We equip packing lines for small food and household-goods plants. At the end of these lines, people still lift cartons onto pallets by hand, up to 8 kg each, all shift long. We need a compact collaborative palletizing cell: a robot that takes cartons from its own short roller conveyor and stacks them on either of two pallets. Operators walk up to it and change one pallet while the other fills, so there is no room for a fence. Touching the machine must not injure, and a stop must not drop a carton.

The cell stands in a dry, dusty hall with a level concrete floor. It runs two shifts and is moved to another line now and then. The plants have single-phase mains but often no compressed air. Full pallets go into racks, so each should carry as many whole layers as the rack height allows. Our fitters assemble the cells themselves, and service them with ordinary hand tools.

| Need | Target or limit |
|---|---|
| Cells a year | 60 |
| Carton | 396 × 196 × 245 mm, up to 8 kg |
| Rate | 6 cartons a minute |
| Pallets | two EUR pallets, 1200 × 800 × 144 mm |
| Loaded pallet | at most 1.8 m high, all whole layers that fit |
| Floor space with both pallets | at most 2.6 × 3.6 m |
| Height at which the line delivers | 640 ± 20 mm |
| Mass without pallets | at most 450 kg |
| Supply | 230 V single phase, 1000 W, no compressed air |
| Protection of the robot's joints | IP54 |
| Tool interface | ISO 9409-1-50-4-M6 |
| Stop functions | PL d to ISO 13849-1 |
| Cost of parts and assembly | at most €45,000 |

## Design

**How far and how high**

Under 1.8 m I can stack six layers: 144 + 6 × 245 = 1614 mm. A seventh would make 1859. Twelve cartons fill a layer.

The pallets lie with their long sides towards the robot, 411 mm either side of its centre line. The farthest carton centre is then 1223 mm away. The gripper holds a carton 46 and 68 mm off its flange's axis, so the flange itself must get to 1154 mm. Turned end-on, the far row would lie beyond 1500 mm and the cell would be over 3.2 m across the pallets alone.

I choose a six-axis arm with links of 612 and 572 mm. With the tool pointing down, the wrist adds 116 mm outwards and 164 mm sideways. The wrist axis must stand at 573 mm to set down the bottom layer and at 1798 mm for the sixth. A fixed shoulder midway reaches sqrt(1184² − 612²) + 116 = 1129 mm, or 1141 with the side offset. That is 13 mm short, before any lift over neighbouring cartons. Longer links would load a shoulder that is already busy, so the arm stands on a lifting column.

A single-stage column would be stiffer. But its outer tube would have to hold 650 mm of stroke plus 177 mm of guide length, 827 mm against the 525 of a two-stage one. The lowest shoulder rises by 302 mm and the reach at the bottom layer drops to 1195 mm, which leaves 41 mm to spare at the farthest carton instead of 138. With two stages of 325 mm, each working from 8 to 317, the shoulder travels from 782 to 1400 mm. The bare arm's reach is 1292 mm at the bottom layer and 1242 at the sixth.

**The arm's joints**

I expect a complete bought arm to take more than half of the cost aim. A cell has six joints, so 360 a year, and one pattern in three sizes covers them: two large, one medium, three small. Each has a frameless 48 V motor, a hollow 101:1 strain wave gear with a crossed roller bearing, a brake and two encoders. Wires pass through the middle.

Held level at full reach, 10 kg of gripper and carton asks 10 × 9.81 × 1.3 = 128 N·m of the shoulder. With the links I estimate 261 N·m there and 114 at the elbow. The gears are rated at 137 and 67, with peaks of 330 and 150, so the arm may not rest stretched out. Over a cycle I estimate root mean squares of 121 and 63, still to be tested. The motors give 4.3 × 101 = 434 and 2.4 × 101 = 242 N·m before losses.

The base axis carries no weight torque. With about 30 kg·m² to swing, its rated 137 N·m reaches 120°/s in under half a second. Wrist 1 has the carton at up to 198 mm, 8 × 9.81 × 0.198 = 16 N·m, and about 22 with gripper and wrists, against 40 rated. Wrists 2 and 3 have shorter levers and the same gear.

The shoulder brake's spring presses two friction faces with 320 N: 320 × 2 × 0.35 × 14.8 mm = 3.3 N·m, or 333 at the output. It holds the stretched arm and slips before the gear suffers.

The upper arm is a 110 × 3 aluminium tube. At 261 N·m it sees 261,000 / 26,300 = 10 MPa, so stiffness sets its size. Tube ends are bonded over 20 to 30 mm and doweled, which keeps the joint axes parallel and holds the link if the glue fails.

At these numbers housings are sand cast in A356 and machined. Caps are printed in nylon, so no mould has to be paid for. Shafts and flanges are turned. Links join by a ring of radial countersunk screws under a rubber band, where a straight driver reaches them. Bands, cap gaskets, a sealing washer under each cap screw and a PTFE ring at each turning gap keep dust out.

**The column**

There are two Tr18 × 4 screws, one per stage: the lower stands fast in a turning nut, and the upper turns in a fixed one. One 400 W servo drives both through one belt. That saves a second servo and drive, and both stages travel alike. Acetal pads guide the extruded tubes. At full stroke the pad rows stand 177 and 128 mm apart, so the stretched arm presses them with 261 / 0.177 = 1.5 kN and 261 / 0.128 = 2.0 kN. At a friction of 0.2 on both rows that costs 1400 N. With the weights, the two nuts carry about 2500 N together. The servo gives 1.27 × 3 × 1.5 = 5.7 N·m at the screws, which at 40 per cent efficiency, with gear and belt, is 3600 N.

A lead angle of 4.5° locks the screws, and the servo's brake stops creep. At that load the bronze nuts work near their limit for running without a pause, so the column moves only once a layer, about 3 s at 75 mm/s. Safety nuts follow both nuts. Gib screws, turned from outside, take up pad wear. Belt and grease nipples lie behind a cover.

**Gripping without air**

With no compressed air an ejector is out, so a 250 W vane pump lies under a steel deck beside the column. Eight 50 mm cups are spaced so that at least six hold a carton either way round: 6 × 65 = 390 N against 78 N of weight. The valves keep their state without power and the pump runs on in a stop, so the carton stays held. A power cut stops the pump, and a reservoir would soon fill with air through the porous card. So a battery supply must keep the pump running until the carton is taken off; its size has to come from the time that this takes. A 58 mm spacer joins the gripper to the standard flange.

Hollow plastic guards wrap elbow and wrist, and foam edges the gripper. Hose and arm cable rise outside in loops that give them the column's stroke, and tied holders carry the hose along the arm. This limits the base to about −130° to +150°, where the stacking pattern needs −127° to +147°. It also keeps the upper arm at least 15° above level, which cuts the reach at the bottom layer to 1157 mm, where 1154 are needed.

**Conveyor and base**

The lane is 450 mm wide, with 27 rollers at 75 mm pitch, so a carton, which travels lengthwise, always has at least five under it. Two rollers hold motors and drive the rest by round belts. A deflector narrows the lane to 241 mm. The rollers are skewed by 3° and then lay each carton against a side guide, so the arm finds it in one place without a camera.

The base is a 15 mm steel plate, 1520 × 800, of 143 kg. About its feet, 340 mm out, it resists 143 × 9.81 × 0.34 = 477 N·m, more than the stretched arm's 261. Four anchor holes take the forces of a hard stop. A 30 mm plate would put the cell over its mass limit. Frames, deck and channels are laser-cut sheet and sawn box section, folded, welded and powder coated, all without tooling.

**Building and servicing it**

Each joint is built and tested on the bench. The column is nested, closed and bolted to the levelled base. Pump, lift drive, deck and controller follow. The arm goes on from the foot outwards, each board is plugged in, and bands and caps close it. Guards, gripper and hose come next, then the conveyor is docked with screws. To service a joint, its cap comes off and the brake can be renewed from the rear, with hexagon keys, a 5.5 mm spanner and circlip pliers.

**Check against the brief**

- **Carton and layers:** six layers make 1614 mm and are within reach by geometry, but the bottom layer's farthest carton has only 3 mm to spare, so it is to be tested. A seventh would lack one far corner too, with a reach of 1122 mm.
- **Rate:** to be tested, also at the slower speed near people. The longest swing out and back takes about 3.4 of the 10 s.
- **Pallets:** met, with places for two of 1200 × 800 mm; each slides in along its own guide to a stop.
- **Floor space:** met, 2.28 × 3.24 m of the 2.6 × 3.6 allowed, over tablet, conveyor and pallets. The arm can swing beyond it.
- **Delivery height:** met, 643 mm over the rollers, where 620 to 660 are allowed, with levelling feet.
- **Mass:** 368 kg by estimate, to be weighed.
- **Supply:** 230 V and no air are met. The 1000 W is to be tested: pump and rollers take 320, which leaves 680 for arm, lift and electronics.
- **IP54:** to be tested on the arm. The caps' gaskets don't seal their screw holes, which would let dust and water in, so each of the 25 screws has a sealing washer under its head. Column, deck and conveyor don't have IP54.
- **Tool interface:** met, with four M6 threads on a 50 mm circle, a 63 mm boss, a 31.5 mm recess and a 6 mm pin.
- **PL d:** to be proved. The boards have two channels, but firmware and proof are still to come. There is no torque sensor, so contact forces are judged from motor currents and must be measured on the finished cell. At 120°/s the arm carries ½ × 30 × 2.09² = 66 J, and the lift peaks at 6000 N, which is 6000 / 2 = 3000 N at the arm, as that travels twice as fast as the lower stage: both can injure. Safety laser scanners must slow the arm and stop the column while anyone is near, at some cost in money and rate.
- **Cost:** not costed. Own joints in one pattern, sand casting, printed caps and the single lift servo serve it. Parts and assembly have to be priced against the €45,000 before release.
- **Two shifts:** not shown. The life of gears, bearings, lift nuts and pads has still to be reckoned from the cycle's loads.
- **Moving to another line:** missed as drawn. The conveyor unscrews from the base, but the base plate lies only 15 mm over the floor and has neither fork pockets nor lifting eyes. It must get one or the other, placed to suit the cell's centre of mass.

The weakest spot is the column tubes' open mouths. At 350 N·m I estimate 119 and 133 MPa there. The usual 6063-T6 yields at 170, and with people under the arm its margin of 1.28 would be too thin. So the tubes are of 6082-T6, which yields at 250 and gives 1.9. Their fatigue has still to be worked out. The hose leaves only 3° to spare at each end of the base's swing.

**Not yet fit to work beside**

Touching the machine must not injure: without the scanners, that need is missed. Where they can see past two loaded pallets, and how far out they must slow the arm, has to be worked out from its measured stopping distance.

A stop must not drop a carton: in a power cut, that need is missed too. The battery supply has to feed the pump's 250 W for as long as it takes to free a carton, and this time is still to be settled.

Scanners, battery supply and the base's fork pockets or lifting eyes aren't yet in the model that follows. All of these hold up its release, and so do the costing and the open sum on the column tubes' fatigue.

design.py (build123d, millimetres) builds the pieces and their assembly, and ends with product, the parts list, where each made piece names the folder of its shop programs. Its other words: bodies: what moves as one, the first standing still; joins: how the copies of a body hold; joints: a tree, each at 0 in the pose drawn; stops: copies that meet at the end of a range; couples: gears, screws, belts and cables; cables: drawn only; order: each copy with the way it comes from, and how far; show: about six seconds of the product at work; beside: lies by the product; yearly: how many are made in a year; spec: the ratings, loads, sizes and flows of such a product; drives: what moves each axis; tools: tool points with their payload; tolerances: datums, sizes and fits that matter, by piece. Part 1 of 5:

FILE: design.py
"""Collaborative palletizing cell: a six-axis arm with a vacuum gripper on a telescopic column, between two pallets and a roller conveyor."""

from collections import defaultdict
from functools import cache
from math import acos, asin, atan2, cos, degrees, hypot, radians, sin, sqrt, tan
from typing import NamedTuple

from build123d import *


HEADING, UPPER_ARM_RISE, FOREARM_RISE = 7, 35, -66
STAGE_OUT = 248  # each of the column's two moving stages

# ---------------------------------------------------------------- screws and fits
PITCH = {3: 0.5, 4: 0.7, 5: 0.8, 6: 1, 8: 1.25, 10: 1.5, 12: 1.75}
CLEAR = {3: 3.4, 4: 4.5, 5: 5.5, 6: 6.6, 8: 9, 10: 11}
CAP_HEAD = {3: 5.5, 4: 7, 5: 8.5, 6: 10, 8: 13}  # ISO 4762
BUTTON_HEAD = {4: 7.6, 5: 9.5, 6: 10.5}  # ISO 7380
KEY = {3: 2.5, 4: 3, 5: 4, 6: 5, 8: 6}
SINK = {3: 6, 4: 7.5, 5: 9, 6: 11, 8: 14}
CONE_HEAD, CONE_SUNK = {3: 6.72, 4: 8.96}, 0.15  # ISO 10642, and how far its head lies under the face
CLINCH = {4: (5.4, 7.9, 2), 5: (6.4, 8.7, 2), 6: (8.7, 11, 4)}  # self-clinching nuts: hole, body and its height
RIVET_NUTS = {4: (6, 9, 5.5, 10), 6: (9, 13, 8, 14.5)}  # hole, flat head, and the depths at which the thread starts and ends
RIVET_NUT_HEAD = {4: 0.8, 6: 1.5}
SLIP, EASY, BOND, TIGHT, SEAT_TIGHT = 0.025, 0.06, 0.04, 0.005, 0.01  # on the radius: pilots, wide pilots, bonded seats, bearing journals (k5) and the thinnest seats (M6), other seats (N7)
RELIEF = 0.3  # between two faces that must not seat
BALL_RIDGE = 1  # how far the balls of a bearing stand over its inner ring
LEAD_IN = 0.5
EDGE_BREAK = 0.3  # on the cut edges of plates and covers that a hand meets
END_DEBURR = 0.2  # the ends of box sections and long folded sheets are deburred by hand
DOWEL_PLAY, DOWEL_TRAVEL = 0.05, 1  # of a pair of dowels one enters a round hole, and the other a slot that points at it


# ---------------------------------------------------------------- joint modules
class Gear(NamedTuple):
    """Hollow strain wave gear of the hat type, with its crossed roller output bearing"""
    size: int
    r: float  # outer bearing ring and flexspline flange
    fixed_r: float  # screws to the housing
    spline_r: float  # circular spline and inner bearing ring
    output_r: float  # screws to the output flange
    teeth_r: float
    spline_h: float
    bearing_h: float
    hat_h: float
    screws: int
    screw: tuple
    newton_metres: int
    grams: int


class Motor(NamedTuple):
    """Frameless 48 V servo motor"""
    d: float
    stack: float
    winding: float
    gap_d: float
    bore: float
    rim: float
    slots: int
    poles: int
    newton_metres: float
    grams: tuple  # stack, windings, rotor


class Module(NamedTuple):
    """One size of joint. z runs from the output's seam to the cap, and the side port looks along x."""
    name: str
    r: float
    length: float
    port_z: float
    port_x: float
    wall: float
    cap_edge: float
    cap_screw_r: float
    cap_screws: tuple
    pillar: float
    spigot_r: float
    spigot_h: float
    ring_screw: tuple
    brake_newtons: int  # of its spring
    gear_z: float
    plate_screw_r: float
    plate_screws: tuple
    gear: Gear
    motor: Motor

    port_r = property(lambda s: s.r - PORT_STEP)
    blend = property(lambda s: s.r // 15)  # where the port meets the body
    band_r = property(lambda s: s.port_r - BAND_SUNK)
    ring_z = property(lambda s: -s.spigot_h / 2 - 0.2)
    band_w = property(lambda s: s.spigot_h + 0.8)
    room_r = property(lambda s: s.r - s.wall)
    rim_z = property(lambda s: s.port_z + s.r + 1.5 - s.r * tan(radians(CAP_SLANT)))
    race_z = property(lambda s: s.gear_z + s.gear.spline_h)
    seat_z = property(lambda s: s.race_z + 1 + s.gear.bearing_h + s.gear.hat_h)
    stack_z = property(lambda s: s.seat_z + s.motor.winding + 2.5)
    stack_top = property(lambda s: s.stack_z + s.motor.stack)
    plate_z = property(lambda s: s.stack_top + s.motor.winding + 3.5)
    clip_z = property(lambda s: s.plate_z + CLIP_Z)
    board_z = property(lambda s: s.plate_z + PLATE_T + STANDOFF)
    stator_r = property(lambda s: s.motor.d / 2 + SLIP)
    seal_plate_r = property(lambda s: s.motor.d / 2 + SEAL_PLATE_STEP)
    throat_r = property(lambda s: s.motor.d / 2 - s.motor.rim + 1)
    hub_r = property(lambda s: s.gear.spline_r + 2.5)
    tube_z = property(lambda s: -s.spigot_h)
    floor_z = property(lambda s: s.gear_z - FRONT_BEARING[2] - PRELOAD_H)
    pillar_z = property(lambda s: s.board_z + BOARD_T if s.cap_screw_r == BOARD_SCREW_R else s.plate_z + PLATE_T)
    ring_angles = property(lambda s: spaced(s.gear.screws, 180 / s.gear.screws))
    port = property(lambda s: Pos(s.port_x, 0, s.port_z) * Rot(0, 90, 0))
    rim = property(lambda s: Pos(0, 0, s.rim_z) * Rot(0, -CAP_SLANT, 0))


LARGE = Module("Large", 75, 178, 89.3, 86, 4.5, 12, 63, (30, 90, 150, 210, 270, 330), 70, 66, 10, (4, 16), 320, 8, 64, (60, 120, 180, 240, 300),
               Gear(32, 71, 66, 55, 50, 40.6, 14, 24, 4, 12, (5, 40), 137, 2900), Motor(115, 25, 6.5, 87, 72, 2.8, 24, 28, 4.3, (549, 370, 367)))
MEDIUM = Module("Medium", 59, 138, 68, 70, 4, 9, 48, (45, 135, 225, 315), 40, 50, 10, (4, 16), 150, 8, 48, (70, 160, 200, 290),
                Gear(25, 55, 51, 42.5, 38.5, 31.8, 12, 20, 3, 12, (4, 30), 67, 1400), Motor(85, 23, 5.5, 63, 51, 2.2, 18, 20, 2.4, (291, 170, 191)))
# The wrists' gear is the compact kind of size 20, which is made 84 across for joints of 90
SMALL = Module("Small", 45, 117, 61.7, 54, 3.5, 7, 30, (60, 180, 300), 18, 38, 8, (3, 12), 55, 6, 38, (40, 160, 240, 320),
               Gear(20, 42, 38.5, 34, 30, 25.4, 10, 17, 3, 8, (3, 25), 40, 760), Motor(70, 10, 5, 51, 40, 2, 18, 20, 0.75, (89, 103, 72)))
MODULES = (LARGE, MEDIUM, SMALL)
GEAR_RATIO = 101  # flexspline held, circular spline as the output
SEAM, PORT_STEP, CAP_SLANT, CAP_WALL, CAP_GAP = 2, 1, 10, 2.5, 1.3
CAP_SEAL = (3.2, 6, 1)  # the sealing washer under each cap screw: bore, outside and thickness as clamped
BAND_T, BAND_SUNK = 2, 1.6  # the seal band lies between shoulders, on a machined seat
GASKET_T, GLIDE_RING_T, CUSHION_T = 2, 1, 1.5  # free; both foams are squeezed by a third
AIR_GAP = 0.6
FRONT_BEARING, REAR_BEARING, TUBE_BEARING = (25, 37, 7), (30, 42, 7), (15, 21, 4)  # 6805, 6806 and 6702
PRELOAD_H, PRELOAD_WASHER = 1.5, (30, 36.6)  # the wave washer behind the front bearing, as it sits
SHAFT_SEAL, SEAL_PLATE_T, SEAL_PLATE_STEP, SEAL_HUB_R = (32, 42, 7), 1.5, 1, 23.5  # DIN 3760
SHAFT_BORE, NECK_R, NECK_FLAT, STAR_SEAT_D, STAR_SEAT_FLAT, CLIP_GROOVE_R = 18, 14, 13, 25, 11.7, 11.95
PLATE_T, PLATE_PILOT, PLATE_HUB_R, PLATE_HUB_H = 4, 2, 24, 7  # the brake's pin runs 1 over the hub
SNAP_RING, SNAP_GROOVE_R, SNAP_GROOVE_W = (2.3, 1.5, 4), 14.5, 1.6  # SW 30: width, thickness and gap, and its groove
SNAP_Z = REAR_BEARING[2] - PLATE_PILOT  # behind the rear bearing, which it holds on the shaft against the wave generator's thrust
CABLE_NOTCH_X, CABLE_NOTCH_W = 27, 20
STAR_Z, STAR_T, STAR_R, STAR_ROOT_R, STAR_ARMS, STAR_ARM_W = 9, 3, 22, 17.5, 6, 6  # over the plate's seat
SOLENOID_ANGLE, SOLENOID_X, SOLENOID_L, SOLENOID_W, SOLENOID_EARS = 120, 24.5, 15, 12, (28.5, 9.5)
DISC_Z, SHAFT_END_Z, DISC_R, DISC_T, DISC_HUB_R, DISC_LIP_R = 17.5, 21.2, 20, 0.8, 16.5, 9.5  # heights over the plate's seat
LINING_D, LINING_T, BRAKE_SPRING = 34, 1, (25.5, 32, 3)  # friction washers; the spring's bore, outside and working height
CLIP_Z = STAR_Z + STAR_T + LINING_T + BRAKE_SPRING[2]
OUTPUT_RING_R, OUTPUT_RING_H, OUTPUT_RING_Z = 12.5, 5, 3  # over the board's underside
CABLE_TUBE_D, CABLE_TUBE_WALL, CABLE_TUBE_OVER = 16, 2, 9  # its bore passes the leads with their plugs on
STANDOFF, STUD, BOARD_R, BOARD_T, BOARD_BORE, BOARD_NOTCH_X = 22, 6, 40, 1.6, 17, 33
BOARD_SCREW_R, BOARD_SCREWS = 30, (60, 180, 300)
TUBE_PLUG, PORT_PLUG, MOTOR_PLUG, BRAKE_PLUG = (0, 33), (28.5, 13), (26, -13), (-30.5, 13.5)
TUBE_BUS_PLUG, PORT_BUS_PLUG, BRAKE_NOTCH_ANGLE, BRAKE_NOTCH_R = (0, 25.5), (21.5, 13), 145, 3
DISC_READER, RING_READER = (0, 17), (16, 0)

# ---------------------------------------------------------------- links
UPPER_ARM, FOREARM, WRIST_OFFSET = 612, 572.3, 163.9
UPPER_TUBE_D, UPPER_TUBE_WALL, FORE_TUBE_D, FORE_TUBE_WALL = 110, 3, 86, 2.5
LAP, TUBE_BOND = 30, 0.15  # bonded length of each tube end, and the glue line, which takes up the drawn tube's tolerance
COLLAR = {"Large": 5, "Medium": 14, "Small": 4}  # flange of each tube adapter
TUBE_PIN, TUBE_PIN_AT = (6, 8), 10  # a dowel through each bonded end, on the side that is turned away
LINK_LENGTH, LINK_EDGE, LINK_WALL, SOCKET_R, SOCKET_X = 118, 16, 5, 48, 84  # elbow link
LINK_TUBE_Z = LARGE.port_x + LARGE.port_z - MEDIUM.port_z - (WRIST_OFFSET - SMALL.port_x - SMALL.port_z)
FOOT_H, FOOT_D, FOOT_FLATS, FOOT_FLANGE, FOOT_BOLT_R, FOOT_ROOM_R = 38, 190, 156, 10, 85, 60
FOOT_DOWELS, GLAND_ANGLE, SERVICE_ANGLE, GLAND_Z = (56, 236), 160, -20, -19
FLANGE_H, FLANGE_BODY_H = 30.5, 22
FLANGE_BOSS_D, FLANGE_BOLT_R, FLANGE_RECESS_D, FLANGE_PIN = 63, 25, 31.5, 6  # ISO 9409-1-50-4-M6
TOOL_SOCKET_Z = -15
TOOL_BOARD_R, TOOL_BOARD_Z, TOOL_BUS_PLUG, TOOL_PLUG = 20.5, -20.5, (0, 0), (9.5, 0)

# ---------------------------------------------------------------- guards and hose
GUARD_R, GUARD_LENGTH, GUARD_EDGE, GUARD_CORNER, GUARD_PLATE_T = 106, 140, 6, 6.5, 3
GUARD_WALL = 3
GUARD_SCREWS = [(y, z) for y in (-83, 83) for z in (25, 119)]
WRIST_GUARD_R, WRIST_GUARD_BORE, WRIST_GUARD_X, WRIST_GUARD_END, WRIST_GUARD_H = 68, 72, -85, -4.8, 125
LINER_GAP, LINER_Z, LINER_H, WRIST_LINER_AT, WRIST_LINER_ARC = 2, 14, 80, 66, 20  # foam between a guard and its joint
STRAP_Z, STRAP_W, STRAP_T, STRAP_EAR_T, STRAP_SCREW_Y, STRAP_SCREW_Z = 11, 6, 3, 4, 57.5, (13, 46)
STRAP_LUG_L, STRAP_LUG_H = 34, 9
HOSE_D, CONDUIT_D, HOSE_STAND = 25, 21, 32
HOLDER_L, HOLDER_W, HOLDER_H, TIE_W, TIE_T = 44, 26, 18, 5, 1.2
UPPER_HOLDER, FORE_HOLDERS = 335, (211, 447)
CLAMP_T, CLAMP_CONDUIT, CLAMP_SCREWS_Y, CLAMP_SCREW_X = 10, (-120, 20), (-2, 60), -22
CLAMP_GRIP = 1  # by which each jaw is narrower than its line
CLAMP_HOSE = (-50, 140)  # in the one sector that the shoulder never sweeps on its way to either pallet

# ---------------------------------------------------------------- gripper, from the tool flange's axis
GRIPPER_L, GRIPPER_W, GRIPPER_MIDDLE = 425, 300, (110, 0)
RIM_W, RIM_H, RIM_BEVEL, RIM_SLOT, RIM_OVER = 36, 64, 18, 14, 30
SPACER_D, SPACER_H, GRIPPER_PLATE_T = 62, 58, 3
VALVE_AT, VALVE_SIZE, VALVE_SCREW = (110, -18), (96, 36, 34), 38
CUP_D, CUP_H, CUP_THREAD = 50, 49, 13.16  # G1/4; pressed quite flat, the lip is 59 across
CUP_X, CUP_PITCH, CUP_ROW = -18, 64, 66  # six hold a carton that lies across the gripper, eight one that lies along it
CUPS = [(CUP_X + k * CUP_PITCH, VALVE_AT[1] + side * CUP_ROW) for k in range(4) for side in (1, -1)]
CARTON_AT = (46, -68)


# ---------------------------------------------------------------- column, heights with the column closed
class Stage(NamedTuple):
    width: float
    corner: float
    wall: float
    screw: float  # tapped corners
    bottom: float
    top: float


OUTER, MIDDLE, INNER = Stage(163, 8, 5.5, 74.2, 45, 570), Stage(146, 13, 5.5, 64.3, 110, 584), Stage(129, 18, 4, 53.7, 142, 601)
STAGE_STROKE = 325
STROKE_RESERVE = 8  # each stage works to within this of its buffers, and is greased and adjusted there
GROOVE_AT, GROOVE_W, GROOVE_DEPTH = 36, 2.5, 1
WIPER_T, PAD_H, PAD_T, PAD_PEG_D, PAD_PEG_H, PAD_PEG_AT = 6, 20, 1.75, 8, 4, 18
PAD_W = {"Wide": 118, "Narrow": 92}  # round the middle and the inner tube: they reach to the filled corners, which carry the arm's moment
GUIDED, CORNER_GAP = {OUTER: (MIDDLE, "Wide"), MIDDLE: (INNER, "Narrow")}, 1  # the stage and the pads that run in a tube, and how far its filled corners keep off both
# On two sides of each stage the greased pads lie on shims. On the other two, screws push them on through a gib, to 0.05 of play a side, and take up their wear
SHIM_T, GIB_T, GIB_SIDES, GIB_SCREW, GIB_SCREW_AT, GIB_KEY_HOLE, KEY_WAY = 1.2, 1, (0, 90), (6, 4), {"Wide": 50, "Narrow": 42}, 3.6, 4
PAD_LIP_INSET, PAD_LIP_W, PAD_LIP_H = 11, 3, 4
HEAD_T, ARM_PLATE_W, ARM_PLATE_T = 26, 166, 12
HEAD_SCREW, HEAD_DOWELS, TUBE_DOWELS, TUBE_DOWEL_SUNK = 36, ((0, 45), (0, -45)), ((58.5, 46), (-58.5, -46)), 10  # dowels take the base axis' torque
COLUMN_FOOT_W, COLUMN_FOOT_T, COLUMN_BOLT = 230, 15, 100
CARRIER_T, NUT_PLATE_T, SKIRT_WALL, SKIRT_SINK = 28, 8, 4, 10.5
CARRIER_Z, NUT_PLATE_Z = MIDDLE.bottom - CARRIER_T, INNER.bottom - NUT_PLATE_T
# A skirt under each moving stage carries its lower pads: at full stroke the rows stand 177 and 128 apart
MIDDLE_SKIRT, INNER_SKIRT = MIDDLE._replace(wall=SKIRT_WALL, bottom=51, top=CARRIER_Z), INNER._replace(wall=SKIRT_WALL, bottom=114, top=NUT_PLATE_Z)
SKIRT_INSIDE_CORNER = {MIDDLE_SKIRT: 31, INNER_SKIRT: 38}
FIXED_SCREW, TURNING_SCREW, LIFT_MOTOR = (-32.5, 31), (32.5, 31), (0, -27.5)
SCREW_D, SCREW_LEAD = 18, 4  # Tr18 x 4
STOP_RING_D, STOP_RING_H, END_WASHER_T, FOOT_POCKET_D, FOOT_POCKET_H = 25, 10, 4, 37, 6
NUT_BEARING, SCREW_BEARING = (25, 47, 12), (12, 32, 10)  # 6005 and 6201
NUT_D, NUT_L, NUT_Z, LIFT_NUT_FLANGE, LIFT_NUT_BOLT_R = NUT_BEARING[0], 80, 53, 8, 17
SAFETY_NUT_D, SAFETY_NUT_H, SAFETY_NUT_SKIRT, SAFETY_NUT_DROP = 36, 22, 14, 1  # heights from the top of the nut that it follows
DOG, DOG_Z, NIPPLE, NIPPLE_Z, GREASE_HOLE = (5, 8), -8, (6, 5.5), 7, 10
SERVO_W, SERVO_L, SERVO_GEAR_L, SERVO_SHAFT_L, SERVO_BOLT_R, SERVO_PILOT, SERVO_SUNK = 60, 220, 70, 35, 35, 50, 20
SERVO_TRAVEL, JACK_SCREW, JACK_Z = 3, (6, 20), 18  # in its slots: 5 of the belt's length
BELT_PITCH, BELT_W, BELT_T, BIG_TEETH, SMALL_TEETH, BELT_Z = 5, 15, 1.7, 36, 24, 64.5  # HTD 5M
BUFFERS, BUFFER_D = ((-46, -28), (46, -28)), 25  # the drive's peak force squeezes them by 3, and nothing else meets before 4
# One magnet on the carrier passes both limit sensors alike. Each holds while it is within 9: from 5 before the buffer until that is squeezed
MAGNET_D, MAGNET_H, LIMIT_SENSOR_L, LIMIT_SENSOR_SUNK, LIMIT_SENSOR_BEYOND = 10, 3, 30, 2, 4
LIMIT_SENSORS_Z = [CARRIER_Z + CARRIER_T / 2 + out for out in (-LIMIT_SENSOR_BEYOND, STAGE_STROKE + LIMIT_SENSOR_BEYOND)]
WINDOW, WINDOW_Z, SERVICE_COVER, SERVICE_SCREWS = (88, 165, 8), 152.5, (152, 185, 2), (70, 77.5)  # for the belt and the grease nipples
LEAD_POCKET_X, LEAD_POCKET_D, LEAD_POCKET_DEPTH, LEAD_GLAND_Z = -41, 30, 22, 15  # in the head
DOWEL_SUNK = 8
LIFT_NUT_Z = NUT_PLATE_Z - LIFT_NUT_FLANGE
NUT_TOP, LIFT_NUT_TOP = NUT_Z + NUT_L, LIFT_NUT_Z + NUT_L

# ---------------------------------------------------------------- base
BASE_X, BASE_W, BASE_Z, BASE_T = (-880, 640), 800, 15, 15  # ends and width
BASE_TOP = BASE_Z + BASE_T
BASE_FEET = [(x, y) for x in (-830, -60, 590) for y in (-340, 340)]
BASE_ANCHORS, ANCHOR_HOLE = [(x, y) for x in (-770, 530) for y in (-340, 340)], 14  # for M12 floor anchors, beside the outer feet
BASE_EARTH, LEG_EARTH_Z = (270, 190), 330
GUIDE, GUIDE_FACE, GUIDE_MITRE = (40, 60, 3), 411, 60  # a pallet slides in along the face, past a lead-in
PALLET_STOP_X, PALLET_STOP_L, PALLET_SENSOR_X = 488, 100, 440
DECK_X, DECK_W, DECK_TOP, DECK_T, DECK_FLANGE, DECK_SCREWS = (-800, -84), 380, 190, 2, 28, (-760, -440, -120)
DECK_HOSE, DECK_CONDUIT, DECK_HOLE = (-130, 35), (-165, -15), 48
HOSE_GUIDE_BORE, HOSE_GUIDE_ROUND = 30, 8
STOP_LEAD_Z, LEAD_HOLE, CONDUIT_HOLE = 60, 12, 28
CONDUIT_WAY, GUARD_LEAD_WAY, PUMP_LEAD_WAY, STOP_LEAD_WAY, DRIVE_LEAD_WAYS = (140, 62), (172, 72), (168, 44), (-172, 44), ((-140, 60), (-140, 95))  # through the deck's front
DECK_EARTH, DECK_VENT_W, DECK_VENT_PITCH = (-170, 112), 6, 16
DECK_END_VENTS = [[(y, 69 + k * DECK_VENT_PITCH) for k in range(6)] for y in (-110, 110)]  # two rows
PUMP_AT, PUMP_FEET = (-670, -105), (110, 65)  # its fan stands at one row of vents, and blows room air through the deck
DRIVE_AT, DRIVE_BOX, DRIVE_FEET, DRIVE_OUTLET = (-265, -115), (170, 90, 130), 97, (-90, 80)
POST, POST_X, POST_TOP = (40, 60, 2), -845, 700
BUTTON_BOX, BUTTON_BOX_Z, BUTTON_BOX_SCREWS, BUTTONS = (60, 60, 170), 476, (500, 620), (545, 600)
CONTROLLER_X, CONTROLLER, CONTROLLER_Z, CONTROLLER_FEET = 358, (475, 268, 295), 140, (150, 150)
HANDLE_SCREWS, RATING_PLATE, RATING_PLATE_Z = (-74, 74), (150, 75), 190
DOCK_W, DOCK_T, DOCK_X, DOCK_TOP, DOCK_SCREWS, DOCK_LEG_SCREWS = 60, 4, 570, 175, (588, 620), (135, 160)

# ---------------------------------------------------------------- conveyor
CONVEYOR_X, CONVEYOR_END, CONVEYOR_L, LANE = 980, 75, 2100, 450
CHANNEL_Z, CHANNEL_H, CHANNEL_W, CHANNEL_T, COVER_T, COVER_LIP = 575, 110, 33, 3, 1.5, 22
STRIP_H, STRIP_SLOT, STRIP_SLOTS, STRIP_END = 16, (60, 8), 24, 140  # the cover's slotted lower edge, to which cables are tied
COVER_SCREWS, COVER_SEAM, COVER_PUNCHED = (30, 310, 645, 705, 1290, 1790, 2070), 675, range(1840, 2040, 28)  # from the infeed end
GUIDE_Z, GUIDE_T, GUIDE_SCREWS = 649, 12, (300, 560, 820)  # the carton guides lie low over the rollers
SIDE_GUIDE, DEFLECTOR = (-60, 260, 905, 56), (1025, 335, 275, 209)  # along their channels: tip, knee and end; and how far they reach into the lane
ROLLER_D, ROLLER_Z, ROLLER_PITCH, ROLLERS, AXLE_D = 50, 618, 75, 27, 11
ROLLER_SKEW = 3  # the rollers drive each carton against the side guide, and keep it there
ROLLER_GROOVES, ROLLER_GROOVE_W, ROUND_BELT_D, ROUND_BELT_R = (22, 46), 9, 4, 21
ZONES = {6: range(13), 20: range(13, ROLLERS)}  # each motor roller and the rollers of its zone
AXLE_OVER, AXLE_FLOAT, TAPER_WASHER = 12, 0.6, (10.5, 20, 2)
STOP_FLANGE, STOP_Z, STOP_SCREWS, EYE_AT = 32, (592, 680), (612, 660), (45, 630)
SENSOR_AT, LEADS_AT, LEADS_HOLE = (113, 662), (230, 20), 18
LEG, BRACE, MAST = (40, 60, 3), (40, 40, 2), (30, 30, 2)
LEG_OFFSET, LEG_INSET, LEG_Z, LEG_CAP, LEG_CAP_SCREW, LEG_FOOT_T = 242, 70, 60, (40, 120, 6), (-5, 45), 12
LEG_HOLES, BRACE_Z, CROSS_Z, RAIL_Z = (470, 500, 530), 215, (215, 440), 505
UPRIGHTS, CABINET, CABINET_Z, CABINET_SCREWS = (-280, -730), (210, 500, 310), 240, (280, 520)
CABINET_GLANDS, CABINET_GLAND_L = ((-1, 25, 520, 22), (-1, 115, 380, 16), (-1, 130, 400, 28), (1, 29, 502, 28)), 18  # end, place and size; the large ones take two leads
MASTS, MAST_TOP, PANEL, PANEL_SCREWS, PANEL_SHELF, TOWER_Y = (-1190, -1450), 1150, (300, 215, 3), (970, 1110), 80, 80
CHEEK_Z, CHEEK_W, CHEEK_SCREWS = (870, 1140), (85, 60), (905, 1090)
TABLET, TABLET_AT, TABLET_LEAN = (280, 22, 210), (73, 1000), 20
RAIL_END, PANEL_STOP_Z = -1150, 790

# ---------------------------------------------------------------- what it works on
PALLET, CARTON, CARTON_GAP = (1200, 800, 144), (396, 196, 245), 4
FULL_PALLET, EMPTY_PALLET = ((PALLET_STOP_X - PALLET[0] / 2, side * (GUIDE_FACE + PALLET[1] / 2)) for side in (-1, 1))

UP, DOWN = (Align.CENTER, Align.CENTER, Align.MIN), (Align.CENTER, Align.CENTER, Align.MAX)
FLIP = Rot(180, 0, 0)


# ================================================================ features that many pieces share
class Holes(NamedTuple):
    """Like holes. Each place lies at a mouth, with z pointing out of the work."""
    at: list
    d: float
    depth: float
    kind: str = "drill"  # or blind, ream, tap, tap through, slot
    sink: tuple = ()  # diameter and depth of a counterbore
    pitch: float = 0  # if it is not the coarse one
    cone: float = 0  # diameter of a countersink
    travel: float = 0  # of a slot, along its place's x


def spaced(count, start=0):
    return [start + k * 360 / count for k in range(count)]


def polar(r, angle):
    return r * cos(radians(angle)), r * sin(radians(angle))


def corners(a, b=None):
    return [(i * a, j * (b or a)) for i, j in ((1, 1), (-1, 1), (-1, -1), (1, -1))]


def above(points, z):
    return [Pos(x, y, z) for x, y in points]


def below(points, z):
    return [Pos(x, y, z) * FLIP for x, y in points]


def circle_of(r, angles, middle=(0, 0)):
    return [(middle[0] + x, middle[1] + y) for x, y in (polar(r, a) for a in angles)]


def radial(r, angles, z):
    return [Rot(0, 0, a) * Pos(r, 0, z) * Rot(0, 90, 0) for a in angles]


def facing(way, *points):
    return [Plane(origin=p, z_dir=way).location for p in points]


def sunk(holes):
    """Where the heads of the screws bear."""
    return [at * Pos(0, 0, -holes.sink[1] if holes.sink else -CONE_SUNK if holes.cone else 0) for at in holes.at]


def drill(*patterns):
    """Cuts holes in the part being built. A blind thread is drilled two pitches deeper than it is tapped, a reamed hole 1 deeper."""
    for h in patterns:
        if h.kind == "slot":
            with BuildSketch(*[Plane(at) for at in h.at]) as slots:
                SlotOverall(h.d + h.travel, h.d)
            extrude(slots.sketch, -h.depth, mode=Mode.SUBTRACT)
            continue
        with Locations(*h.at):
            Cylinder(h.d / 2, h.depth, align=DOWN, mode=Mode.SUBTRACT)
            if h.kind == "tap":
                Cylinder((h.d - PITCH[h.d]) / 2, h.depth + 2 * PITCH[h.d], align=DOWN, mode=Mode.SUBTRACT)
            if h.kind == "blind":
                with Locations((0, 0, -h.depth)):
                    Cone(0, h.d / 2, 0.3 * h.d, align=DOWN, mode=Mode.SUBTRACT)
            if h.kind == "ream":
                Cylinder(h.d / 2 - 0.1, h.depth + 1, align=DOWN, mode=Mode.SUBTRACT)
            if h.sink:
                Cylinder(h.sink[0] / 2, h.sink[1], align=DOWN, mode=Mode.SUBTRACT)
            if h.cone:
                with Locations((0, 0, 0.2)):
                    Cone(1, h.cone / 2 + 0.2, h.cone / 2 - 0.8, align=DOWN, mode=Mode.SUBTRACT)


def dowel_seats(mouths, d, depth):
    """The round hole and the slot for a pair of dowels: they fix place and angle, whatever the error in the pitch."""
    first, second = mouths
    towards = Plane(second.position, first.position - second.position, Plane(second).z_dir).location
    return Holes([first], d + DOWEL_PLAY, depth, "ream"), Holes([towards], d + DOWEL_PLAY, depth, "slot", travel=DOWEL_TRAVEL)


def bevelled(profile):
    """The corners of a profile; a third number chamfers its corner."""
    points = []
    for k, (r, z, *chamfer_size) in enumerate(profile):
        if not chamfer_size:
            points.append((r, z))
            continue
        for other in (profile[k - 1], profile[(k + 1) % len(profile)]):
            share = chamfer_size[0] / hypot(other[0] - r, other[1] - z)
            points.append((r + (other[0] - r) * share, z + (other[1] - z) * share))
    return points


def outline(points, plane=Plane.XY):
    with BuildSketch(plane) as sketch:
        area = sum(a[0] * b[1] - a[1] * b[0] for a, b in zip(points, points[1:] + points[:1]))
        Polygon(*(points if area > 0 else points[::-1]), align=None)
    return sketch.sketch


def turn(profile, mode=Mode.ADD):
    """Revolves a profile of (radius, height) about z."""
    revolve(outline(bevelled(profile), Plane.XZ), Axis.Z, mode=mode)


def sleeve(inner, outer, z0, z1, mode=Mode.ADD):
    turn([(inner, z0), (outer, z0), (outer, z1), (inner, z1)], mode)


def block(xs, ys, zs, mode=Mode.ADD):
    with Locations((xs[0], ys[0], zs[0])):
        Box(xs[1] - xs[0], ys[1] - ys[0], zs[1] - zs[0], align=Align.MIN, mode=mode)


def rod(place, d, length, mode=Mode.ADD):
    with Locations(place):
        Cylinder(d / 2, length, align=UP, mode=mode)


def hexagon(flats, z):
    with BuildSketch(Plane.XY.offset(z)) as sketch:
        RegularPolygon(flats / 2, 6, major_radius=False)
    return sketch.sketch


def rounded(length, width, corner, z=0, middle=(0, 0)):
    with BuildSketch(Plane.XY.offset(z)) as sketch:
        with Locations(middle):
            RectangleRounded(length, width, corner)
    return sketch.sketch


class Folded(NamedTuple):
    """Sheet bent about lines along x: the corners (y, z) of its middle surface. The inside radius is 1.25 thicknesses."""
    corners: list
    t: float
    xs: tuple
    holes: list
    slots: list = []  # in the first leg: x, distance from its edge, length and width

    radius = property(lambda s: 1.25 * s.t)


def folded(sheet):
    with BuildPart() as part:
        with BuildSketch(Plane.YZ.offset(sheet.xs[0])):
            with BuildLine():
                FilletPolyline(*sheet.corners, radius=sheet.radius + sheet.t / 2)
                offset(amount=sheet.t / 2, side=Side.BOTH, kind=Kind.ARC)
            make_face()
            for end, before in ((sheet.corners[0], sheet.corners[1]), (sheet.corners[-1], sheet.corners[-2])):  # square ends
                with Locations(Location(end, degrees(atan2(end[1] - before[1], end[0] - before[0])))):
                    Rectangle(sheet.t, 2 * sheet.t, align=(Align.MIN, Align.CENTER), mode=Mode.SUBTRACT)
        extrude(amount=sheet.xs[1] - sheet.xs[0], dir=(1, 0, 0))
        drill(*sheet.holes)
        edge, bend = (Vector(0, y, z) for y, z in sheet.corners[:2])
        for x, inward, length, width in sheet.slots:
            extrude(Plane(edge, (1, 0, 0), Vector(1, 0, 0).cross(bend - edge)) * rounded(length, width, 3, 0, (x, inward)), sheet.t, both=True, mode=Mode.SUBTRACT)
    return part.part


def deburred(sheet):
    """A folded sheet whose two ends are dressed all round."""
    with BuildPart() as part:
        add(folded(sheet))
        ends = part.faces().filter_by(Axis.X).group_by(Axis.X)
        chamfer((ends[0] + ends[-1]).edges(), END_DEBURR)
    return part.part


class Bar(NamedTuple):
    """A length of steel box section, standing on z = 0."""
    section: tuple
    length: float
    holes: list = []
    start: float = 0  # or lower, to leave stock for a mitre
    mitre: float = 0


def box_section(bar):
    w, h, wall = bar.section
    with BuildPart() as part:
        with BuildSketch(Plane.XY.offset(bar.start)):
            RectangleRounded(w, h, 1.5 * wall)
            RectangleRounded(w - 2 * wall, h - 2 * wall, wall / 2, mode=Mode.SUBTRACT)
        extrude(amount=bar.length - bar.start)
        if bar.mitre:
            split(bisect_by=Plane(Rot(0, -bar.mitre, 0)), keep=Keep.TOP)
        fillet(part.faces().filter_by(GeomType.PLANE).filter_by(lambda face: face.inner_wires()).edges(), END_DEBURR)
        drill(*bar.holes)
    return part.part


# ================================================================ standard parts
def make_cap_screw(d, length):
    with BuildPart() as screw:
        turn([(0, -length), (d / 2, -length, 0.1 * d), (d / 2, 0), (CAP_HEAD[d] / 2, 0), (CAP_HEAD[d] / 2, d, 0.1 * d), (0, d)])
        extrude(hexagon(KEY[d], d), -0.55 * d, mode=Mode.SUBTRACT)
    return screw.part


def make_button_screw(d, length):
    r, h = BUTTON_HEAD[d] / 2, 0.55 * d
    with BuildPart() as screw:
        turn([(0, -length), (d / 2, -length, 0.1 * d), (d / 2, 0), (r, 0), (r, 0.15 * h), (0.8 * r, 0.6 * h), (0.45 * r, h), (0, h)])
        extrude(hexagon(KEY[d] - 1, h), -0.6 * h, mode=Mode.SUBTRACT)
    return screw.part


def make_countersunk_screw(d, length):
    r = CONE_HEAD[d] / 2
    with BuildPart() as screw:
        turn([(0, -length), (d / 2, -length, 0.1 * d), (d / 2, d / 2 - r), (r, 0), (0, 0)])
        extrude(hexagon(KEY[d] - 0.5, 0), -0.45 * d, mode=Mode.SUBTRACT)
    return screw.part


def make_rivet_nut(d):
    """The collar that it folds behind the wall is left off"""
    (hole, head, start, end), neck = RIVET_NUTS[d], d / 2 + 0.35
    with BuildPart() as nut:
        turn([(d / 2, -end), (hole / 2, -end, 0.4), (hole / 2, 0), (head / 2, 0), (head / 2, RIVET_NUT_HEAD[d]), (neck, RIVET_NUT_HEAD[d]), (neck, -start), (d / 2, -start)])
    return nut.part


def make_clinch_nut(d):
    hole, body, height = CLINCH[d]
    with BuildPart() as nut:
        turn([(d / 2, -0.9), (hole / 2, -0.9), (hole / 2, 0), (body / 2, 0), (body / 2, height), (d / 2, height)])
    return nut.part


def make_earth_lug():
    with BuildPart() as lug:
        sleeve(3.25, 5.5, 0, 0.8)
        block((4, 12), (-1.5, 1.5), (0, 0.8))
        rod(Pos(11, 0, 2) * Rot(0, 90, 0), 3.9, 5)
    return lug.part


def make_set_screw(d, length):
    with BuildPart() as screw:
        turn([(0, -length), (d / 2, -length, 0.12 * d), (d / 2, 0), (0, 0)])
        extrude(hexagon(d / 2, 0), -d / 2, mode=Mode.SUBTRACT)
    return screw.part


def make_gib_screw():
    """Its hexagon goes right through, so that either end may bear."""
    d, length = GIB_SCREW
    with BuildPart() as screw:
        turn([(0, -length), (d / 2, -length, LEAD_IN), (d / 2, 0, LEAD_IN), (0, 0)])
        extrude(hexagon(d / 2, 0), -length, mode=Mode.SUBTRACT)
    return screw.part


def make_nut(d, flats, height):
    with BuildPart() as nut:
        extrude(hexagon(flats, 0), height)
        Hole(d / 2)
    return nut.part


def make_dowel(d, length):
    with BuildPart() as pin:
        turn([(0, 0), (d / 2, 0, 0.1 * d), (d / 2, length, 0.1 * d), (0, length)])
    return pin.part


def make_ring(inner, outer, height):
    with BuildPart() as ring:
        sleeve(inner, outer, 0, height)
    return ring.part


def make_inner_ring(bearing):
    """With its balls, which stand as one ridge in the outer ring's track"""
    bore, outside, width = bearing
    land = bore / 2 + 0.16 * (outside - bore)
    return turned([(bore / 2, 0), (land, 0), (land, 0.3 * width), (land + BALL_RIDGE, 0.3 * width), (land + BALL_RIDGE, 0.7 * width), (land, 0.7 * width), (land, width), (bore / 2, width)])


def make_outer_ring(bearing):
    bore, outside, width = bearing
    land, low, high = bore / 2 + 0.16 * (outside - bore) + 0.3, 0.3 * width - 0.03, 0.7 * width + 0.03
    return turned([(land, 0), (outside / 2, 0), (outside / 2, width), (land, width), (land, high), (land + BALL_RIDGE - 0.25, high), (land + BALL_RIDGE - 0.25, low), (land, low)])


def make_circlip(groove_r, width, lug, gap):
    """DIN 471, 1.2 thick: it thins towards its two lugs."""
    across = gap / 2 + 2
    with BuildPart() as clip:
        with BuildSketch() as flat:
            with Locations((0, 0.2 * width)):
                Circle(groove_r + 0.8 * width)
            with Locations((-across, -0.6 * groove_r), (across, -0.6 * groove_r)):
                Rectangle(4, groove_r + lug, align=(Align.CENTER, Align.MAX))
            Circle(groove_r + lug, mode=Mode.INTERSECT)
            Circle(groove_r, mode=Mode.SUBTRACT)
            Rectangle(gap, groove_r + 2 * lug, align=(Align.CENTER, Align.MAX), mode=Mode.SUBTRACT)
            fillet(flat.vertices(), 0.15 * width)
            with Locations(*[(x, -sqrt((groove_r + lug - 2) ** 2 - across**2)) for x in (-across, across)]):
                Circle(1, mode=Mode.SUBTRACT)
        extrude(amount=1.2)
    return clip.part


def make_snap_ring():
    width, t, gap = SNAP_RING
    with BuildPart() as ring:
        sleeve(SNAP_GROOVE_R, SNAP_GROOVE_R + width, 0, t)
        block((0, SNAP_GROOVE_R + width), (-gap / 2, gap / 2), (0, t), Mode.SUBTRACT)
    return ring.part


def make_standoff(length):
    """M3, male below and female above."""
    with BuildPart() as standoff:
        extrude(hexagon(5.5, 0), length)
        Cylinder(1.5, STUD, align=DOWN)
        drill(Holes([Pos(0, 0, length)], 3, 8))
    return standoff.part


def make_buffer(height):
    with BuildPart() as buffer:
        turn([(0, -6), (2.5, -6), (2.5, 0), (BUFFER_D / 2, 0), (BUFFER_D / 2, height, 1.5), (0, height)])
    return buffer.part


def make_levelling_foot(pad_h, stud):
    with BuildPart() as foot:
        turn([(0, 0), (25, 0), (25, pad_h / 2), (10, pad_h), (6, pad_h), (6, pad_h + stud), (0, pad_h + stud)])
        extrude(hexagon(6, pad_h + stud), -6, mode=Mode.SUBTRACT)
    return foot.part


# ================================================================ joint modules
def port_holes(s, frame=Pos()):
    """The ring of screws that holds a spigot in its port, under the band. Their countersunk heads carry torque and bending without play"""
    d = s.ring_screw[0]
    return Holes([frame * at for at in radial(s.band_r, s.ring_angles, s.ring_z)], CLEAR[d], s.band_r - s.spigot_r + 0.5, cone=CONE_HEAD[d] + 2 * CONE_SUNK)


def band_seat(s):
    return [(s.port_r, -s.band_w), (s.band_r, -s.band_w), (s.band_r, 0)]


def cut_port(s, frame=Pos()):
    for profile in (recess_profile(s), [(s.r + s.blend, -s.band_w), *band_seat(s)[1:], (s.r + s.blend, 0)]):
        revolve(frame * outline(profile, Plane.XZ), Axis(frame), mode=Mode.SUBTRACT)


def spigot_holes(s, depth, kind):
    return Holes(radial(s.spigot_r, s.ring_angles, s.ring_z), s.ring_screw[0], depth, kind)


def recess_profile(s):
    return [(0, -s.spigot_h), (s.spigot_r, -s.spigot_h), (s.spigot_r, -LEAD_IN), (s.spigot_r + LEAD_IN, 0), (0, 0)]


def housing_holes(s):
    d, length = s.gear.screw
    studs = {"studs": Holes(above(circle_of(s.cap_screw_r, s.cap_screws), s.plate_z), 4, STUD - PLATE_T + 1, "blind")} if s.cap_screw_r > s.throat_r else {}  # room for the pillars' ends
    return {"gear": Holes(below(circle_of(s.gear.fixed_r, spaced(s.gear.screws, 180 / s.gear.screws)), s.seat_z), d, length - s.gear.bearing_h - s.gear.hat_h + 2, "tap"),
            "plate": Holes(above(circle_of(s.plate_screw_r, s.plate_screws), s.plate_z), 3, 7.5, "tap"),
            "port": port_holes(s, s.port), **studs}


def housing_bore(s):
    """From the output end: skirt round the gear, ledge for the seal plate, stator seat, throat, and the room under the cap."""
    skirt, ledge = s.gear.r + SLIP, s.seat_z + RELIEF + SEAL_PLATE_T
    return [(0, SEAM), (skirt + LEAD_IN, SEAM), (skirt, SEAM + LEAD_IN), (skirt, s.seat_z), (s.seal_plate_r, s.seat_z, 0.3), (s.seal_plate_r, ledge),
            (s.stator_r, ledge, 0.3), (s.stator_r, s.stack_top), (s.throat_r, s.stack_top), (s.throat_r, s.plate_z, 0.3), (s.room_r, s.plate_z), (s.room_r, s.length), (0, s.length)]


def cable_way(s):
    """The cored room behind the port, which opens into the room under the cap."""
    floor_x, floor_z = s.motor.d / 2 + 4, s.port_z - 0.2 * s.r
    with BuildPart() as way:
        with BuildSketch(Plane.YZ.offset(floor_x)) as mouth:
            with Locations((0, s.port_z)):
                Circle(s.spigot_r - 5)
            with Locations((0, floor_z)):
                Rectangle(2 * s.r, 2 * s.r, align=(Align.CENTER, Align.MAX), mode=Mode.SUBTRACT)
            fillet(mouth.vertices().group_by(Axis.Y)[0], 5)
        extrude(amount=s.port_x - floor_x)
        with BuildSketch(Plane.YZ):
            with Locations((0, s.port_z)):
                Circle(s.spigot_r - 5)
            with Locations((0, s.plate_z + 3)):
                Rectangle(2 * s.r, 2 * s.r, align=(Align.CENTER, Align.MAX), mode=Mode.SUBTRACT)
        extrude(amount=floor_x)
        block((s.throat_r - 3, floor_x), (-CABLE_NOTCH_W / 2, CABLE_NOTCH_W / 2), (s.plate_z, s.plate_z + 4))
    return way.part


@cache
def housing(s):
    with BuildPart() as casting:
        rod(Pos(0, 0, SEAM), 2 * s.r, s.length)
        rod(Pos(0, 0, s.port_z) * Rot(0, 90, 0) * Rot(0, 0, 180), 2 * s.port_r, s.port_x)
        fillet(casting.edges().filter_by(GeomType.BSPLINE), s.blend)
        split(bisect_by=Plane(s.rim), keep=Keep.BOTTOM)
        turn(housing_bore(s), Mode.SUBTRACT)
        cut_port(s, s.port)
        add(cable_way(s), mode=Mode.SUBTRACT)
        drill(*housing_holes(s).values())
    return casting.part


def make_large_housing():
    return housing(LARGE)


def make_medium_housing():
    return housing(MEDIUM)


def make_small_housing():
    return housing(SMALL)


def cap_body(s, wall):
    with BuildPart() as body:
        rod(Pos(0, 0, s.port_z), 2 * (s.r - wall), s.length - wall - s.port_z)
        fillet(body.edges().sort_by(Axis.Z)[-1], s.cap_edge - wall)
    return body.part


def cap_holes(s):
    return Holes(above(circle_of(s.cap_screw_r, s.cap_screws), s.length), CLEAR[3], 12, sink=(6.4, s.length - s.pillar_z - s.pillar - 5.5 + CAP_SEAL[2]))


def cap(s):
    with BuildPart() as shell:
        add(cap_body(s, 0))
        add(cap_body(s, CAP_WALL), mode=Mode.SUBTRACT)
        split(bisect_by=Plane(s.rim).offset(CAP_GAP), keep=Keep.TOP)
        with Locations(*above(circle_of(s.cap_screw_r, s.cap_screws), s.pillar_z + s.pillar)):  # bosses
            Cylinder(5, s.length - 1.5 - s.pillar_z - s.pillar, align=UP)
        drill(cap_holes(s))
    return shell.part


def make_large_cap():
    return cap(LARGE)


def make_medium_cap():
    return cap(MEDIUM)


def make_small_cap():
    return cap(SMALL)


def gasket_ovals(s):
    return [(r / cos(radians(CAP_SLANT)), r) for r in (s.r, s.room_r)]


def gasket(s):
    outer, inner = gasket_ovals(s)
    with BuildPart() as ring:
        with BuildSketch():
            Ellipse(*outer)
            Ellipse(*inner, mode=Mode.SUBTRACT)
        extrude(amount=GASKET_T)
    return ring.part


def make_large_gasket():
    return gasket(LARGE)


def make_medium_gasket():
    return gasket(MEDIUM)


def make_small_gasket():
    return gasket(SMALL)


def seam_ring(s, thickness):
    """A foam cushion presses the PTFE glide ring against the housing's skirt."""
    return make_ring(s.hub_r + 0.3, s.r, thickness)


def make_large_glide_ring():
    return seam_ring(LARGE, GLIDE_RING_T)


def make_medium_glide_ring():
    return seam_ring(MEDIUM, GLIDE_RING_T)


def make_small_glide_ring():
    return seam_ring(SMALL, GLIDE_RING_T)


def make_large_ring_cushion():
    return seam_ring(LARGE, CUSHION_T)


def make_medium_ring_cushion():
    return seam_ring(MEDIUM, CUSHION_T)


def make_small_ring_cushion():
    return seam_ring(SMALL, CUSHION_T)


def make_band(s):
    """As it sits, stretched by 6 per cent."""
    return make_ring(s.band_r, s.band_r + BAND_T, s.band_w)


def output_profile(s):
    """Spigot for the next link, pilot for the circular spline, the seat in which the front bearing floats, and the cable tube's seat"""
    tube, seat, pilot = TUBE_BEARING[0] / 2 + SLIP, FRONT_BEARING[1] / 2 + SEAT_TIGHT, s.gear.spline_r + SLIP
    return [(tube, s.tube_z, 0.3), (s.spigot_r - SLIP, -s.spigot_h, 0.8), (s.spigot_r - SLIP, 0), (s.hub_r, 0), (s.hub_r, s.gear_z + 3, LEAD_IN), (pilot, s.gear_z + 3, LEAD_IN),
            (pilot, s.gear_z), (seat, s.gear_z, LEAD_IN), (seat, s.floor_z), (tube, s.floor_z)]


def output_holes(s):
    d = s.gear.screw[0]
    return {"gear": Holes(below(circle_of(s.gear.output_r, spaced(s.gear.screws)), -s.spigot_h), CLEAR[d], s.spigot_h + s.gear_z, sink=(SINK[d], d + 0.2)),
            "spigot": spigot_holes(s, 2.5 * s.ring_screw[0] + 1.5, "tap")}


def turned(profile, *holes):
    with BuildPart() as piece:
        turn(profile)
        drill(*holes)
    return piece.part


def make_large_output_flange():
    return turned(output_profile(LARGE), *output_holes(LARGE).values())


def make_medium_output_flange():
    return turned(output_profile(MEDIUM), *output_holes(MEDIUM).values())


def make_small_output_flange():
    return turned(output_profile(SMALL), *output_holes(SMALL).values())


def shaft_profile(s):
    """Front journal, neck for the wave generator, the seal's land, rotor seat, rear journal with its snap ring's groove, the brake's seat, and inside it the seat of the cable tube's bearing"""
    bore, seat, land, star = SHAFT_BORE / 2, s.motor.bore / 2 - 0.015, SHAFT_SEAL[0] / 2, STAR_SEAT_D / 2
    journal, rear, socket = FRONT_BEARING[0] / 2 + TIGHT, REAR_BEARING[0] / 2 + TIGHT, TUBE_BEARING[1] / 2 - TIGHT
    front, rotor, brake, clip, end = s.gear_z - FRONT_BEARING[2], s.stack_z - 2, s.plate_z + STAR_Z - LINING_T, s.clip_z, s.plate_z + SHAFT_END_Z
    snap, snap_end = s.plate_z + SNAP_Z, s.plate_z + SNAP_Z + SNAP_GROOVE_W
    return [(bore, front), (journal, front, LEAD_IN), (journal, s.gear_z), (NECK_R, s.gear_z, 0.3), (NECK_R, s.race_z), (land, s.race_z, 0.8), (land, rotor - 3),
            (seat + 2, rotor - 3), (seat + 2, rotor), (seat, rotor), (seat, s.stack_top + 2, LEAD_IN), (rear + 1.5, s.stack_top + 2), (rear + 1.5, s.plate_z - PLATE_PILOT),
            (rear, s.plate_z - PLATE_PILOT), (rear, snap), (SNAP_GROOVE_R, snap), (SNAP_GROOVE_R, snap_end), (rear, snap_end),
            (rear, brake, 0.3), (star, brake), (star, clip), (CLIP_GROOVE_R, clip), (CLIP_GROOVE_R, clip + 1.3), (star, clip + 1.3),
            (star, end, 0.3), (socket, end, 0.3), (socket, end - TUBE_BEARING[2]), (bore, end - TUBE_BEARING[2])]

def shaft_flats(s):
    """Distance from the axis, and both ends: one flat drives the wave generator, the other the brake's two friction washers."""
    return [(NECK_FLAT, (s.gear_z - 1, s.race_z)), (STAR_SEAT_FLAT, (s.plate_z + STAR_Z - LINING_T, s.plate_z + SHAFT_END_Z + 1))]


def rotor_shaft(s):
    with BuildPart() as shaft:
        turn(shaft_profile(s))
        for x, zs in shaft_flats(s):
            block((x, NECK_R + 1), (-NECK_R, NECK_R), zs, Mode.SUBTRACT)
    return shaft.part


def make_large_rotor_shaft():
    return rotor_shaft(LARGE)


def make_medium_rotor_shaft():
    return rotor_shaft(MEDIUM)


def make_small_rotor_shaft():
    return rotor_shaft(SMALL)


def seal_plate_profile(s):
    """The wall between the gear's grease and the motor. Its hub reaches into the flexspline and holds the shaft seal"""
    seat, edge, width = SHAFT_SEAL[1] / 2, s.seal_plate_r - BOND, SHAFT_SEAL[2]
    return [(seat, -width, LEAD_IN), (SEAL_HUB_R, -width, 0.3), (SEAL_HUB_R, 0), (edge, 0), (edge, SEAL_PLATE_T, 0.3), (seat - 3, SEAL_PLATE_T), (seat - 3, 0), (seat, 0)]


def make_large_seal_plate():
    return turned(seal_plate_profile(LARGE))


def make_medium_seal_plate():
    return turned(seal_plate_profile(MEDIUM))


def make_small_seal_plate():
    return turned(seal_plate_profile(SMALL))


def make_shaft_seal():
    """Its lip looks towards the grease, and is drawn at its free size."""
    lip, r, width = SHAFT_SEAL[0] / 2 - 0.2, SHAFT_SEAL[1] / 2, SHAFT_SEAL[2]
    return turned([(r, 0), (lip + 1.2, 0), (lip, 2 - width), (lip + 1, 1 - width), (lip + 2.2, 1 - width), (lip + 2.2, -2), (r - 1.5, -2), (r - 1.5, -width), (r, -width)])


def plate_profile(s):
    """Pilot in the housing's throat, and the seat of the rear bearing, which is bonded against its shoulder and locates the shaft"""
    seat, pilot, edge, shoulder = REAR_BEARING[1] / 2 + SLIP, s.throat_r - EASY, s.room_r - 0.5, REAR_BEARING[2] - PLATE_PILOT
    return [(seat, -PLATE_PILOT, LEAD_IN), (pilot, -PLATE_PILOT, LEAD_IN), (pilot, 0), (edge, 0, LEAD_IN), (edge, PLATE_T), (PLATE_HUB_R, PLATE_T),
            (PLATE_HUB_R, PLATE_HUB_H, LEAD_IN), (seat - 2, PLATE_HUB_H), (seat - 2, shoulder), (seat, shoulder)]


def solenoid_screws():
    x, y = SOLENOID_EARS
    return [Rot(0, 0, SOLENOID_ANGLE) * Pos(x, side * y, PLATE_T) for side in (-1, 1)]


def plate_holes(s):
    posts = set(circle_of(BOARD_SCREW_R, BOARD_SCREWS)) | set(circle_of(s.cap_screw_r, s.cap_screws))
    return {"housing": Holes(above(circle_of(s.plate_screw_r, s.plate_screws), PLATE_T), CLEAR[3], PLATE_T + PLATE_PILOT),
            "posts": Holes(above(sorted(posts), PLATE_T) + solenoid_screws(), 3, PLATE_T + PLATE_PILOT, "tap through")}


def bearing_plate(s):
    with BuildPart() as plate:
        turn(plate_profile(s))
        extrude(rounded(2 * s.r, CABLE_NOTCH_W, 4.5, -PLATE_PILOT, (CABLE_NOTCH_X + s.r, 0)), PLATE_PILOT + PLATE_T, mode=Mode.SUBTRACT)
        drill(*plate_holes(s).values())
    return plate.part


def make_large_bearing_plate():
    return bearing_plate(LARGE)


def make_medium_bearing_plate():
    return bearing_plate(MEDIUM)


def make_small_bearing_plate():
    return bearing_plate(SMALL)


def cable_tube_profile(s):
    """Turns with the output: it shields the wires from the rotor and carries the output encoder's ring. One end is bonded in the output flange up to its shoulder,
    and the other runs in a bearing in the rotor shaft, 7 under the ring"""
    r, bore, journal = CABLE_TUBE_D / 2, CABLE_TUBE_D / 2 - CABLE_TUBE_WALL, TUBE_BEARING[0] / 2
    step, top = s.plate_z + SHAFT_END_Z - TUBE_BEARING[2] - 1, s.board_z + CABLE_TUBE_OVER
    return [(bore, s.tube_z, LEAD_IN), (journal, s.tube_z, 0.3), (journal, s.floor_z), (r, s.floor_z), (r, step), (journal - TIGHT, step), (journal - TIGHT, top, 0.3), (bore, top, LEAD_IN)]


def make_large_cable_tube():
    return turned(cable_tube_profile(LARGE))


def make_medium_cable_tube():
    return turned(cable_tube_profile(MEDIUM))


def make_small_cable_tube():
    return turned(cable_tube_profile(SMALL))


def make_star_wheel():
    """When the brake pin catches an arm, it slips between two friction washers (0.35, on a radius of 14.8): at 3.3, 1.55 and 0.55 N m in the three sizes.
    That is the joints' peak torque, and about half of what their gears bear for a moment"""
    with BuildPart() as star:
        with BuildSketch() as arms:
            Circle(STAR_ROOT_R)
            with PolarLocations(0, STAR_ARMS, 180 / STAR_ARMS):
                Rectangle(STAR_R, STAR_ARM_W, align=(Align.MIN, Align.CENTER))
            fillet(arms.vertices(), 1)
            Circle(STAR_SEAT_D / 2 + 0.15, mode=Mode.SUBTRACT)
        extrude(amount=STAR_T)
    return star.part


def make_friction_washer():
    """Steel, lined on the side of the star wheel. Its flat makes it turn with the shaft, so that nothing rubs on the aluminium"""
    with BuildPart() as washer:
        sleeve(STAR_SEAT_D / 2 + EASY, LINING_D / 2, 0, LINING_T)
        block((STAR_SEAT_FLAT + EASY, NECK_R), (-6, 6), (0, LINING_T))
    return washer.part


def make_wave_spring(bore, outside, height):
    """At its working height, without its waves"""
    return make_ring(bore / 2, outside / 2, height)


def make_drive_board():
    """Three-phase servo drive with bus, encoder inputs, brake switch and two channels that check each other"""
    with BuildPart() as board:
        with BuildSketch():
            Circle(BOARD_R)
            with Locations((BOARD_NOTCH_X, 0)):
                Rectangle(BOARD_R, 2 * BOARD_R, align=(Align.MIN, Align.CENTER), mode=Mode.SUBTRACT)
            Circle(BOARD_BORE / 2, mode=Mode.SUBTRACT)
            with Locations(polar(BOARD_R, BRAKE_NOTCH_ANGLE)):  # for the brake's lead
                Circle(BRAKE_NOTCH_R, mode=Mode.SUBTRACT)
            with Locations(*circle_of(BOARD_SCREW_R, BOARD_SCREWS)):
                Circle(1.6, mode=Mode.SUBTRACT)
        extrude(amount=BOARD_T)
    return board.part


# ---------------------------------------------------------------- bought insides of a joint
def make_circular_spline(s):
    g = s.gear
    return turned([(g.teeth_r + 0.1, s.gear_z), (g.spline_r, s.gear_z, 0.8), (g.spline_r, s.race_z), (g.teeth_r + 0.1, s.race_z)],
                  Holes(above(circle_of(g.output_r, spaced(g.screws)), s.race_z), CLEAR[g.screw[0]], g.spline_h))


def race_threads(s):
    return Holes(below(circle_of(s.gear.output_r, spaced(s.gear.screws)), s.race_z), s.gear.screw[0], s.gear.bearing_h - 6)


def make_inner_race(s):
    g, middle = s.gear, s.race_z + s.gear.bearing_h - 3
    return turned([(g.teeth_r + 1.5, s.race_z), (g.spline_r, s.race_z), (g.spline_r, middle - 2), (g.spline_r - 2, middle), (g.spline_r, middle + 2),
                   (g.spline_r, s.race_z + g.bearing_h), (g.teeth_r + 1.5, s.race_z + g.bearing_h)], race_threads(s))


def gear_screw_holes(s, z, depth):
    return Holes(below(circle_of(s.gear.fixed_r, spaced(s.gear.screws, 180 / s.gear.screws)), z), CLEAR[s.gear.screw[0]], depth)


def make_outer_race(s):
    g, z, middle = s.gear, s.race_z + 1, s.race_z + s.gear.bearing_h - 3
    bore = g.spline_r + 0.1
    return turned([(bore, z), (g.r, z, LEAD_IN), (g.r, z + g.bearing_h), (bore, z + g.bearing_h), (bore, middle + 2), (bore - 2, middle), (bore, middle - 2)],
                  gear_screw_holes(s, z, g.bearing_h))


def make_flexspline(s):
    g, flange = s.gear, s.seat_z - s.gear.hat_h
    return turned([(g.teeth_r - 0.9, s.gear_z + 1), (g.teeth_r, s.gear_z + 1), (g.teeth_r, s.seat_z - 1.4), (g.spline_r + 0.5, s.seat_z - 1.4), (g.spline_r + 0.5, flange),
                   (g.r, flange), (g.r, s.seat_z, 0.8), (g.spline_r + 0.5, s.seat_z), (g.spline_r + 0.5, s.seat_z - 0.6), (g.teeth_r - 0.9, s.seat_z - 0.6)],
                  gear_screw_holes(s, flange, g.hat_h))


def make_wave_generator(s):
    """The flat in its bore carries the torque, and retaining compound holds it against the shaft's shoulder."""
    r = s.gear.teeth_r - 1
    with BuildPart() as generator:
        turn([(NECK_R + SLIP, s.gear_z + 1), (r, s.gear_z + 1, LEAD_IN), (r, s.race_z, LEAD_IN), (NECK_R + SLIP, s.race_z, 0.3)])
        block((NECK_FLAT + SLIP, NECK_R + 1), (-7, 7), (s.gear_z + 1, s.race_z))
    return generator.part


def make_stator(s):
    m = s.motor
    with BuildPart() as stack:
        sleeve(m.gap_d / 2, m.d / 2, s.stack_z, s.stack_top)
        with Locations((0, 0, s.stack_z)), PolarLocations(m.gap_d / 2, m.slots):
            Box(2.4, 1.2, m.stack, align=UP, mode=Mode.SUBTRACT)  # slot mouths
    return stack.part


def make_windings(s):
    m = s.motor
    inner, outer, edge = m.gap_d / 2 + 1.3, m.d / 2 - m.rim, 0.3 * m.winding
    with BuildPart() as coils:
        for foot, tip in ((s.stack_z, s.stack_z - m.winding), (s.stack_top, s.stack_top + m.winding)):
            turn([(inner, foot), (outer, foot), (outer, tip, edge), (inner, tip, edge)])
    return coils.part
